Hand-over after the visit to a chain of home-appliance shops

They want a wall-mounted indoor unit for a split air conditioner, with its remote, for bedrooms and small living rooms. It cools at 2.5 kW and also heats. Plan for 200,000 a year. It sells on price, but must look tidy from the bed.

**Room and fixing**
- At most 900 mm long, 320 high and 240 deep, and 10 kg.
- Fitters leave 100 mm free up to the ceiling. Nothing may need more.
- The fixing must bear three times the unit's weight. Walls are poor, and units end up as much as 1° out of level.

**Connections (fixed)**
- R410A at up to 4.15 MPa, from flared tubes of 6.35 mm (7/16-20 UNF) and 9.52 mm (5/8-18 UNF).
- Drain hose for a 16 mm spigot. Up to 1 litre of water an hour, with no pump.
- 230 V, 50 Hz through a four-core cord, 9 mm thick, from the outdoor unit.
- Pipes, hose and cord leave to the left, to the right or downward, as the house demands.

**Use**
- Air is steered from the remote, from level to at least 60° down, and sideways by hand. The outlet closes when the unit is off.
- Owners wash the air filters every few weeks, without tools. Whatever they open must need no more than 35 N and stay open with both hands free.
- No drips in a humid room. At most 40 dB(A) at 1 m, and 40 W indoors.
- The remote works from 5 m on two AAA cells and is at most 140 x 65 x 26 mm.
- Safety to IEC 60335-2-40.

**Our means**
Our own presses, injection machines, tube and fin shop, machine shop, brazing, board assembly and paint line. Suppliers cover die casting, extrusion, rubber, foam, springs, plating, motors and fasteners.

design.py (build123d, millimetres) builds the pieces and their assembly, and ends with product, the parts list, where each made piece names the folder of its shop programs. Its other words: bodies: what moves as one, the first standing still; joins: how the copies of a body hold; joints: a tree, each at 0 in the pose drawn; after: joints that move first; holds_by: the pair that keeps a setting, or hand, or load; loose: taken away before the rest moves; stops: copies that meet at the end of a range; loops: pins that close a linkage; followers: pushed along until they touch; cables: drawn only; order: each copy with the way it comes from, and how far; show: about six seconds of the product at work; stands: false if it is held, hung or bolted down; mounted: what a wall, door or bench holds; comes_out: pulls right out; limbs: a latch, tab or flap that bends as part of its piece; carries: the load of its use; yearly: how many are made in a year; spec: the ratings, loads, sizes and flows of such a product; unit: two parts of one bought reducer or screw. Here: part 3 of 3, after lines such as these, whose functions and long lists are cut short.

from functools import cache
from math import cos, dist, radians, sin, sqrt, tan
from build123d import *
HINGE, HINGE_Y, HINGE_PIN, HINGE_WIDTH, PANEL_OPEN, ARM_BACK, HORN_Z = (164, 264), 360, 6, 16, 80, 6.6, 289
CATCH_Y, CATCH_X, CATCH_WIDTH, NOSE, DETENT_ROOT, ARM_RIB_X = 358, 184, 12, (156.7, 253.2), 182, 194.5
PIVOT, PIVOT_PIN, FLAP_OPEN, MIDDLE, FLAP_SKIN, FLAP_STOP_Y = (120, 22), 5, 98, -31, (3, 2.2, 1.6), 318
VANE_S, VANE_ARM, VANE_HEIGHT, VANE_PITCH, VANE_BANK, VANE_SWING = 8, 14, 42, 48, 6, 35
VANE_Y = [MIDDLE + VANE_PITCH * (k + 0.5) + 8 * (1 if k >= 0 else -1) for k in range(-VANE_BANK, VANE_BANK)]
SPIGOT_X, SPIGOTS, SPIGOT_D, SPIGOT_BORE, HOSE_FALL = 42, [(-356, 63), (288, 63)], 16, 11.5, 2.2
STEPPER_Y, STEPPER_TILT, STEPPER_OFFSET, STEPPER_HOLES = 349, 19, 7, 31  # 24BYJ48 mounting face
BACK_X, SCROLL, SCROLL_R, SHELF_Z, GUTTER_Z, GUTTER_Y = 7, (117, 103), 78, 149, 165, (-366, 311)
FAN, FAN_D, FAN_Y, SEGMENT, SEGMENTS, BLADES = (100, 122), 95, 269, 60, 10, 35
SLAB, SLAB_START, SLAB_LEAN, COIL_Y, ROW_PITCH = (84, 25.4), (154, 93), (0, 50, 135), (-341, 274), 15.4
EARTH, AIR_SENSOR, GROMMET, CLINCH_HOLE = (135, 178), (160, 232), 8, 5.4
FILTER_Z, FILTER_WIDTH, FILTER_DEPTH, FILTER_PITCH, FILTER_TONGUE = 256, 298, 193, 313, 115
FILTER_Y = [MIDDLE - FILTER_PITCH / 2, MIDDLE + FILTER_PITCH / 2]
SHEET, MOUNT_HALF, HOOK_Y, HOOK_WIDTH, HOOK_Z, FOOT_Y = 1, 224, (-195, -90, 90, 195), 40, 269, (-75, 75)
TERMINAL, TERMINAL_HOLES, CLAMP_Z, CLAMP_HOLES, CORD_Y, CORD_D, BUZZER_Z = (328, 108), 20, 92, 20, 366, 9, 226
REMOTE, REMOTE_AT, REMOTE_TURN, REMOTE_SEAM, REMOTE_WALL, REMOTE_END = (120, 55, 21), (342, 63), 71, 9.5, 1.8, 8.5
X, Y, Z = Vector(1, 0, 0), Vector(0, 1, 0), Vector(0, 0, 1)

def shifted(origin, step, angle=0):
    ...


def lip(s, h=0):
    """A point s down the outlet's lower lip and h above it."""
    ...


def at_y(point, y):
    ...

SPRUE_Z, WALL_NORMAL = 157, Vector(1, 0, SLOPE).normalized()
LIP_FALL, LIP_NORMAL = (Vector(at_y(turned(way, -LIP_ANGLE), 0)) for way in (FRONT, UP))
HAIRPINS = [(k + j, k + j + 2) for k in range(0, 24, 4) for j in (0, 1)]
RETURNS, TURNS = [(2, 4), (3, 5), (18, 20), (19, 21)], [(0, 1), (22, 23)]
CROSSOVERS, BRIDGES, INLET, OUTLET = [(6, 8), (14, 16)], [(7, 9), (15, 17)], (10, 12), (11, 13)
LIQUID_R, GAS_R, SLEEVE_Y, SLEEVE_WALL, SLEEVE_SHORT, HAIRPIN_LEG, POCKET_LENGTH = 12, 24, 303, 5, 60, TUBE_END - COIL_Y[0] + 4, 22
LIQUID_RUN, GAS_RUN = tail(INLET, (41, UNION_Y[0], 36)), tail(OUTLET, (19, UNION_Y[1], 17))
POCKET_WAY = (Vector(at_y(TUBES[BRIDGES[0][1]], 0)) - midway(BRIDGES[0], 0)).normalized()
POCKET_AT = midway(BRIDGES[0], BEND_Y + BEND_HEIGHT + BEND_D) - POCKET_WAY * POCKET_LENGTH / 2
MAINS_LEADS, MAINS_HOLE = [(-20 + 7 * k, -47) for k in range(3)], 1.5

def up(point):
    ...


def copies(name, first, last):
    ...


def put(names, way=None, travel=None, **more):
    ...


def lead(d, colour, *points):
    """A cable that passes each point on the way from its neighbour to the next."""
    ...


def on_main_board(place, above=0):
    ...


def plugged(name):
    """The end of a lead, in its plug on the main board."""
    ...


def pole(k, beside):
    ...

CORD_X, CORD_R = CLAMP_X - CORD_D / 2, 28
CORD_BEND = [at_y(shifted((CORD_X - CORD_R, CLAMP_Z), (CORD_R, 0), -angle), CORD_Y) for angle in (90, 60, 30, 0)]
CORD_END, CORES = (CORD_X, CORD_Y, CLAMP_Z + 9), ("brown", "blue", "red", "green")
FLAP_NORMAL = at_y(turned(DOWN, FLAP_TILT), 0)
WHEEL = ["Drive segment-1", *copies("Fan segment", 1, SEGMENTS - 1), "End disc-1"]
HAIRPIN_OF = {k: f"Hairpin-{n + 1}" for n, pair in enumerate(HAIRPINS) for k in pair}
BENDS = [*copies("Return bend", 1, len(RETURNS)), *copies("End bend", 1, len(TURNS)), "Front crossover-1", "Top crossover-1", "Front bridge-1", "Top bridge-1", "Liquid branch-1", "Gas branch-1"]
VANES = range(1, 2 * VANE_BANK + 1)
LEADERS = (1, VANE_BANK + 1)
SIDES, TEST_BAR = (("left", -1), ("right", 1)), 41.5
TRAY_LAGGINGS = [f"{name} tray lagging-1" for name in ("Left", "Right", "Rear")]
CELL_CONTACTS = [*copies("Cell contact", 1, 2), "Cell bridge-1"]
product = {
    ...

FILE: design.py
    "joins": [
        ["Chassis-1", "Wall plate-1", "rests"],
        ["Wall plate-1", "Chassis-1", "snap"],
        ["Front frame-1", "Chassis-1", "snap"],
        ["Front panel-1", "Front frame-1", "snap"],
        ["Flap-1", "Drain pan-1", "snap"],
        ["Flap keeper-1", "Flap-1", "press"],
        ["Flap-1", "Flap coupling-1", "snap"],
        ["Vane holder-1", "Drain pan-1", "snap"],
        *[[f"Vane-{k}", "Vane holder-1", "snap"] for k in VANES],
        *[[f"Filter mesh-{k}", f"Filter frame-{k}", "weld"] for k in (1, 2)],  # heat sealed
        ["Drain hose-1", "Drain pan-1", "press"],
        ["Hose clip-1", "Drain hose-1", "clamp"],
        ["Drain plug-1", "Drain pan-1", "press"],
        # The tapes' own acrylic adhesive; the coil bears on both seals
        *[[name, "Drain pan-1", "glue"] for name in ("Pan seal-1", *TRAY_LAGGINGS)],
        *[[name, "Chassis-1", "glue"] for name in ("Coil seal-1", "Gutter lagging-1", "Scroll lagging-1")],
        *[[a, b, "weld"] for a, b in zip(WHEEL, WHEEL[1:])],  # ultrasonic
        ["Drive segment-1", "Fan hub-1", "overmould"],
        ["End disc-1", "Stub shaft-1", "overmould"],
        ["Set screw-1", "Fan hub-1", "glue"],  # a dry, pre-applied thread lock, which can be undone
        ["Bearing bush-1", "Bearing seat-1", "press"],
        *[[f"Motor ring-{k}", "Fan motor-1", "press"] for k in (1, 2)],
        *[[f"Motor ring-{k}", "Motor cover-1", "clamp"] for k in (1, 2)],
        # "crimp": the hairpins are expanded into fins and end plates; "solder": copper and brass are torch brazed
        *[[f"Hairpin-{n + 1}", other, "crimp"] for n in range(len(HAIRPINS)) for other in (f"Fin pack-{n // 4 + 1}", "Left end plate-1", "Right end plate-1")],
        *[[bend, HAIRPIN_OF[k], "solder"] for bend, pair in zip(BENDS, [*RETURNS, *TURNS, *CROSSOVERS, *BRIDGES, INLET, OUTLET]) for k in pair],
        *[[f"{line} {end}-1", f"{line} pipe-1", "solder"] for line in ("Liquid", "Gas") for end in ("branch", "union")],
        *[[f"{line} sleeve-1", f"{line} pipe-1", "press"] for line in ("Liquid", "Gas")],
        ["Sensor pocket-1", "Front bridge-1", "solder"],
        ["Thermistor-1", "Sensor pocket-1", "crimp"],
        *[[f"Clinch nut-{k}", f"{'Left' if k < 3 else 'Right'} end plate-1", "press"] for k in range(1, 6)],
        ["Grommet-1", "Right end plate-1", "press"],
        ["Thermistor-2", "Grommet-1", "press"],
        ["Battery door-1", "Remote bottom-1", "snap"],
        # The remote's joints are soft soldered
        ["Cell spring-1", "Cell contact-1", "solder"],
        ["Cell spring-2", "Cell bridge-1", "solder"],
        *[[name, "Remote board-1", "solder"] for name in ("Display-1", "Infrared lamp-1", *CELL_CONTACTS)],
    ],

    "joints": [
        {"name": "fan", "type": "hinge", "on": "unit", "moves": "fan", "at": up(at_y(FAN, 0)), "axis": [0, -1, 0]},
        {"name": "flap", "type": "hinge", "on": "unit", "moves": "flap", "at": up(at_y(PIVOT, 0)), "axis": [0, 1, 0], "range": [0, FLAP_OPEN], "holds_by": ["Flap motor-1", "Flap motor shaft-1"]},
        # The catches hold the panel shut and the detents hold it fully open; in between it falls
        {"name": "panel", "type": "hinge", "on": "unit", "moves": "panel", "at": up(at_y(HINGE, 0)), "axis": [0, -1, 0], "range": [0, PANEL_OPEN], "holds_by": ["Front panel-1", "Front frame-1"]},
        *[{"name": f"filter {k}", "type": "slide", "on": "unit", "moves": f"filter {k}", "at": up((100, y, FILTER_Z)), "axis": [1, 0, 0], "range": [0, FILTER_DEPTH + 10], "comes_out": True, "after": {"panel": PANEL_OPEN}} for k, y in zip((1, 2), FILTER_Y)],
        *[{"name": f"vane {k}", "type": "hinge", "on": "unit", "moves": f"vane {k}", "at": up(at_y(lip(VANE_S), y)), "axis": list(LIP_NORMAL),
           **({"range": [-VANE_SWING, VANE_SWING], "holds_by": [f"Vane-{k}", "Vane holder-1"]} if k in LEADERS else {})} for k, y in zip(VANES, VANE_Y)],
        *[{"name": f"bar {n}", "type": "hinge", "on": f"vane {k}", "moves": f"bar {n}", "at": up(at_y(lip(VANE_S + VANE_ARM, VANE_HEIGHT), VANE_Y[k - 1])), "axis": list(LIP_NORMAL)} for n, k in zip((1, 2), LEADERS)],
        {"name": "remote", "type": "slide", "on": "unit", "moves": "remote", "at": [*REMOTE_AT, 0], "axis": [0, 0, 1], "range": [0, 60], "loose": True},
    ],
    "loops": [{"between": [f"bar {(k - 1) // VANE_BANK + 1}", f"vane {k}"], "at": up(at_y(lip(VANE_S + VANE_ARM, VANE_HEIGHT), y)), "axis": list(LIP_NORMAL)} for k, y in zip(VANES, VANE_Y) if k not in LEADERS],
    "stops": [
        *[{"joint": "flap", "at": at, "between": ["Flap-1", "Drain pan-1"]} for at in (0, FLAP_OPEN)],
        *[{"joint": "panel", "at": at, "between": ["Front panel-1", "Front frame-1"]} for at in (0, PANEL_OPEN)],
        *[{"joint": f"vane {k}", "at": s * VANE_SWING, "between": [f"Vane-{k}", "Vane holder-1"]} for k in LEADERS for s in (-1, 1)],
    ],
    "limbs": [
        *[{"name": f"{name} detent", "of": "Front frame-1", "box": [[150, s * HINGE_Y - 9, 243], [DETENT_ROOT - 2, s * HINGE_Y + 9, 254]], "at": up((DETENT_ROOT - 2, s * HINGE_Y, 246.5)), "axis": [0, -1, 0], "range": [0, 6]} for name, s in SIDES],
        *[{"name": f"{name} catch", "of": "Front panel-1", "box": [[178, s * CATCH_Y - 8, 70], [196, s * CATCH_Y + 8, 78]], "at": up((196, s * CATCH_Y, 75)), "axis": [0, 1, 0], "range": [0, 6]} for name, s in SIDES],
    ],
    "followers": [
        *[{"joint": f"{name} detent", "between": ["Front frame-1", "Front panel-1"], "toward": -1} for name, _ in SIDES],
        *[{"joint": f"{name} catch", "between": ["Front panel-1", "Front frame-1"], "toward": -1} for name, _ in SIDES],
    ],

    "cables": [
        # The cord from the outdoor unit and its four cores; live, neutral and signal go on to the board, earth to the coil
        lead(CORD_D, "white", *[(x, y, CLAMP_Z - CORD_R) for x, y in ((0, 370), (70, 370), (114, CORD_Y))], *CORD_BEND, CORD_END),
        *[lead(2.8, colour, CORD_END, (160, 362, 112 - 2 * k), (164, 350, 119 - 5 * k), pole(k, 15), pole(k, 10)) for k, colour in enumerate(CORES)],
        *[lead(2.4, colour, pole(k, -10), pole(k, -15), (167 + 3 * k, 312, 126), (168 + 3 * k, 319, 133), on_main_board(MAINS_LEADS[k], 7), on_main_board(MAINS_LEADS[k])) for k, colour in enumerate(CORES[:3])],
        lead(2.8, CORES[3], pole(3, -10), pole(3, -15), (180, 313, 101), (182.5, 310, TERMINAL[1]), (182.5, 302, TERMINAL[1]), (179, 298, 101), (173, 297, 104), (170, 297, 135), (150, 297, 148), (EARTH[0], 282, 154), (EARTH[0], 276.8, EARTH[1] - 14)),
        # Fan motor, thermistors, stepper and indicator board
        lead(3.6, "white", (93, 342, 159), (97, 336, 174), (115, 320, 185), (143, 305, 189), (170, 297, 212), (180, 301, 217), (183, 312, 220), (178, 322, 216), plugged("fan")),
        lead(2, "black", at_y(AIR_SENSOR, COIL_Y[1] + 6), (163, 290, 232), (176, 299, 228), (180, 308, 227), (180, 317, 228), (174, 323, 229), plugged("room")),
        lead(2, "black", POCKET_AT + 23 * POCKET_WAY, POCKET_AT + 32 * POCKET_WAY, (156, 298, 220), (176, 300, 225), (183, 308, 224), (184, 322, 225), (175, 332, 229), plugged("coil")),
        lead(3.6, "blue", at_y(shifted(PIVOT, (0, 23), STEPPER_TILT), 359), (110, 365, 49), (111, 378, 60), (125, 387, 95), (162, 388, 161), (170, 390, 211), (178, 386, 223), (181, 377, 228), (176, 368, 229), plugged("stepper")),
        lead(3.6, "grey", (147, 366, 42.5), (156, 369, 47), (170, 382, 60), (175, 388, 99), (177, 388, 189), (178, 389, 213), (184, 379, 221), (186, 367, 214), (178, 366, 203), plugged("lamps")),
    ],
    "order": [
        {"group": "hairpins", "steps": [put("Left end plate-1"), put(copies("Clinch nut", 1, 2), WALL_NORMAL, 10), put(copies("Hairpin", 1, len(HAIRPINS)), -Y, HAIRPIN_LEG + 10)]},
        {"group": "right plate", "steps": [put("Right end plate-1"), put(copies("Clinch nut", 3, 4), WALL_NORMAL, 10), put("Clinch nut-5", -Y, 10)]},
        {"group": "coil", "steps": [
            put(copies("Fin pack", 1, 3)),
            put("@right plate", Y, 20),
            put("@hairpins", -Y, HAIRPIN_LEG + 10),
            put(BENDS, Y, 20),
            put("Gas pipe-1", Y, 20),
            put("Liquid pipe-1", Y, 20),
            put("Sensor pocket-1", Y, 8),
            put("Thermistor-1", POCKET_WAY, 22),
            put("Grommet-1", Y, 10),
            put(["Thermistor-2", "Earth lug-1"], Y, 25),
            *[put(f"{line} sleeve-1", along=f"{line} pipe-1") for line in ("Liquid", "Gas")],
            put(["Liquid union-1", "Gas union-1"], -Y, 20),
            put(["Liquid flare nut-1", "Gas flare nut-1"], -Y, 20),
            put("Lock washer-1", Y, 20),
            put("Earth screw-1", Y, 20)]},
        {"group": "drive", "steps": [put("Fan hub-1"), put("Drive segment-1", -Y, 20)]},
        {"group": "end", "steps": [put("Stub shaft-1"), put("End disc-1", Y, 20)]},
        {"group": "motor", "steps": [put(["Fan motor-1", "Fan motor shaft-1"]), put("Motor ring-1", -Y, 45), put("Motor ring-2", Y, 15)]},
        {"group": "bearing", "steps": [put("Bearing seat-1"), put("Bearing bush-1", Y, 15)]},
        {"group": "wheel", "steps": [put("@drive"), *[put(name, -Y, 10) for name in WHEEL[1:-1]], put("@end", -Y, 20), put("@motor", Y, 30), put("Set screw-1", X, 10), put("@bearing", -Y, 20)]},
        {"group": "stepper", "steps": [put(["Flap motor-1", "Flap motor shaft-1"]), put("Flap coupling-1", -Y, 10)]},
        {"group": "frame", "steps": [put("Front frame-1"), put("Light guide-1", -X, 20), put("Small screw-13", -X, 15)]},
        {"group": "outlet", "steps": [
            put("Drain pan-1"),
            put("Pan seal-1", -X, 5),
            put(TRAY_LAGGINGS, -Z, 50),
            put("Drain plug-1", -X, 20),
            put("Vane holder-1", LIP_NORMAL, 15),
            put(copies("Vane", 1, len(VANES)), LIP_NORMAL, 10),
            put(["Link bar-1", "Link bar-2"], LIP_NORMAL, 7),
            put("@stepper", Y, 30),
            put(copies("Small screw", 1, 2), Y, 15),
            put("Flap keeper-1", path=[[0, -12, 0], [0, -12, -60]])]},  # it waits at the pin's end until the flap is on
        {"group": "box", "steps": [
            put("Control box-1"),
            put("Indicator board-1", -X, 10),
            put(copies("Small screw", 3, 4), -X, 15),
            put(["Main board-1", "Terminal block-1", "Cord clamp-1"], X, 40),
            put(copies("Small screw", 5, 12), X, 45)]},
        {"group": "hose", "steps": [put("Drain hose-1"), put("Hose clip-1", X, 15)]},
        *[{"group": f"filter {k}", "steps": [put(f"Filter frame-{k}"), put(f"Filter mesh-{k}", Z, 10)]} for k in (1, 2)],
        {"group": "back", "steps": [put("Chassis-1"), put("Gutter lagging-1", -Z, 8), put("Scroll lagging-1", -X, 10), put("Coil seal-1", X, 10), put("@wheel", X, 150), put("Motor cover-1", X, 100), put(copies("Screw", 1, 3), X, 20)]},
        put("@coil"),
        put("@back", -X, 200),  # on the line the chassis lies still and the coil is lowered into it
        put(copies("Coil screw", 1, 4), -X, 15),
        put("@outlet", X, 170),
        put(copies("Screw", 4, 5), X, 20),
        put("@hose", -X, 70),
        put("@box", X, 60),
        put(copies("Screw", 6, 7), X, 20),
        put("Box cover-1", X, 30),
        put("Screw-8", X, 20),
        put("@frame", X, 210),
        put(copies("Screw", 9, 10), X, 20),
        put("Flap-1", FLAP_NORMAL, 40),  # then it is turned open, and the keeper pushed over its clip
        put("@filter 1", X, 210),
        put("@filter 2", X, 210),
        put("Front panel-1", X, 70),
        # On site the plate is screwed to the wall, and the unit is hooked on and pressed home at its foot
        put("Wall plate-1", path=[[-0.4, 0, 0], [0, 0, -10], [-15, 0, 0]], turn={"at": up((BACK_X, 0, HOOK_Z - 1)), "axis": [0, 1, 0], "angle": 2.2}),
        {"group": "remote board", "steps": [put("Remote board-1"), put("Display-1", Z, 10), put(["Infrared lamp-1", *CELL_CONTACTS], -Z, 10), put(copies("Cell spring", 1, 2), -Z, 10)]},
        {"group": "remote", "steps": [
            put("Remote top-1"),
            put("Keypad-1", -Z, 15),
            put("@remote board", -Z, 15),
            put("Remote bottom-1", -Z, 15),
            put(["Remote screw-1", "Remote screw-2"], -Z, 20),
            put(["Cell-1", "Cell-2"], -Z, 15),
            put("Battery door-1", -Z, 15)]},
        put("@remote", Z, 30),
    ],
    "show": [
        {"light": True, "seconds": 0.5},
        {"move": {"flap": 70, "fan": 360}, "seconds": 1.2},
        {"move": {"fan": 1440, "flap": 35, "vane 1": 30, "vane 7": -30}, "seconds": 1.5, "steady": True},
        {"move": {"fan": 2160, "flap": FLAP_OPEN, "vane 1": 0, "vane 7": 0}, "seconds": 1, "steady": True},
        {"move": {"panel": PANEL_OPEN}, "seconds": 1},
        {"move": {"filter 1": 120, "filter 2": 120}, "seconds": 1},
    ],
    "carries": [{"on": ["Chassis-1"], "newtons": 240}],  # with its own weight, four times its mass
    "spec": {
        "volts": 230, "watts": 30, "ip": 20, "grams": 8000,
        "mates": [["Liquid union-1", "7/16-20"], ["Gas union-1", "5/8-18"]],
        "loads": [{"in": name, "bar": TEST_BAR} for name in ("Hairpin-1", "Return bend-1", "Gas pipe-1")],
        "work": [{"drive": "flap", "by": "motor", "out": "flap", "travel": FLAP_OPEN, "newtons": 10, "rated": 34}],
        "flows": [
            {"of": "refrigerant R410A", "bar": TEST_BAR, "in": up(Vector(LIQUID_RUN[-1]) - 15 * Y), "out": up(Vector(GAS_RUN[-1]) - 15 * Y), "bore": 4},
            {"of": "water", "bar": 0, "in": up((160, 0, 72)), "out": up((45, *SPIGOTS[0])), "bore": 8},
            {"of": "air", "bar": 0, "in": up((90, 0, 270)), "out": up((130, 0, 40)), "open": {"flap": 70}},
        ],
    },
    "stands": False,
    "mounted": ["Wall plate-1"],
}
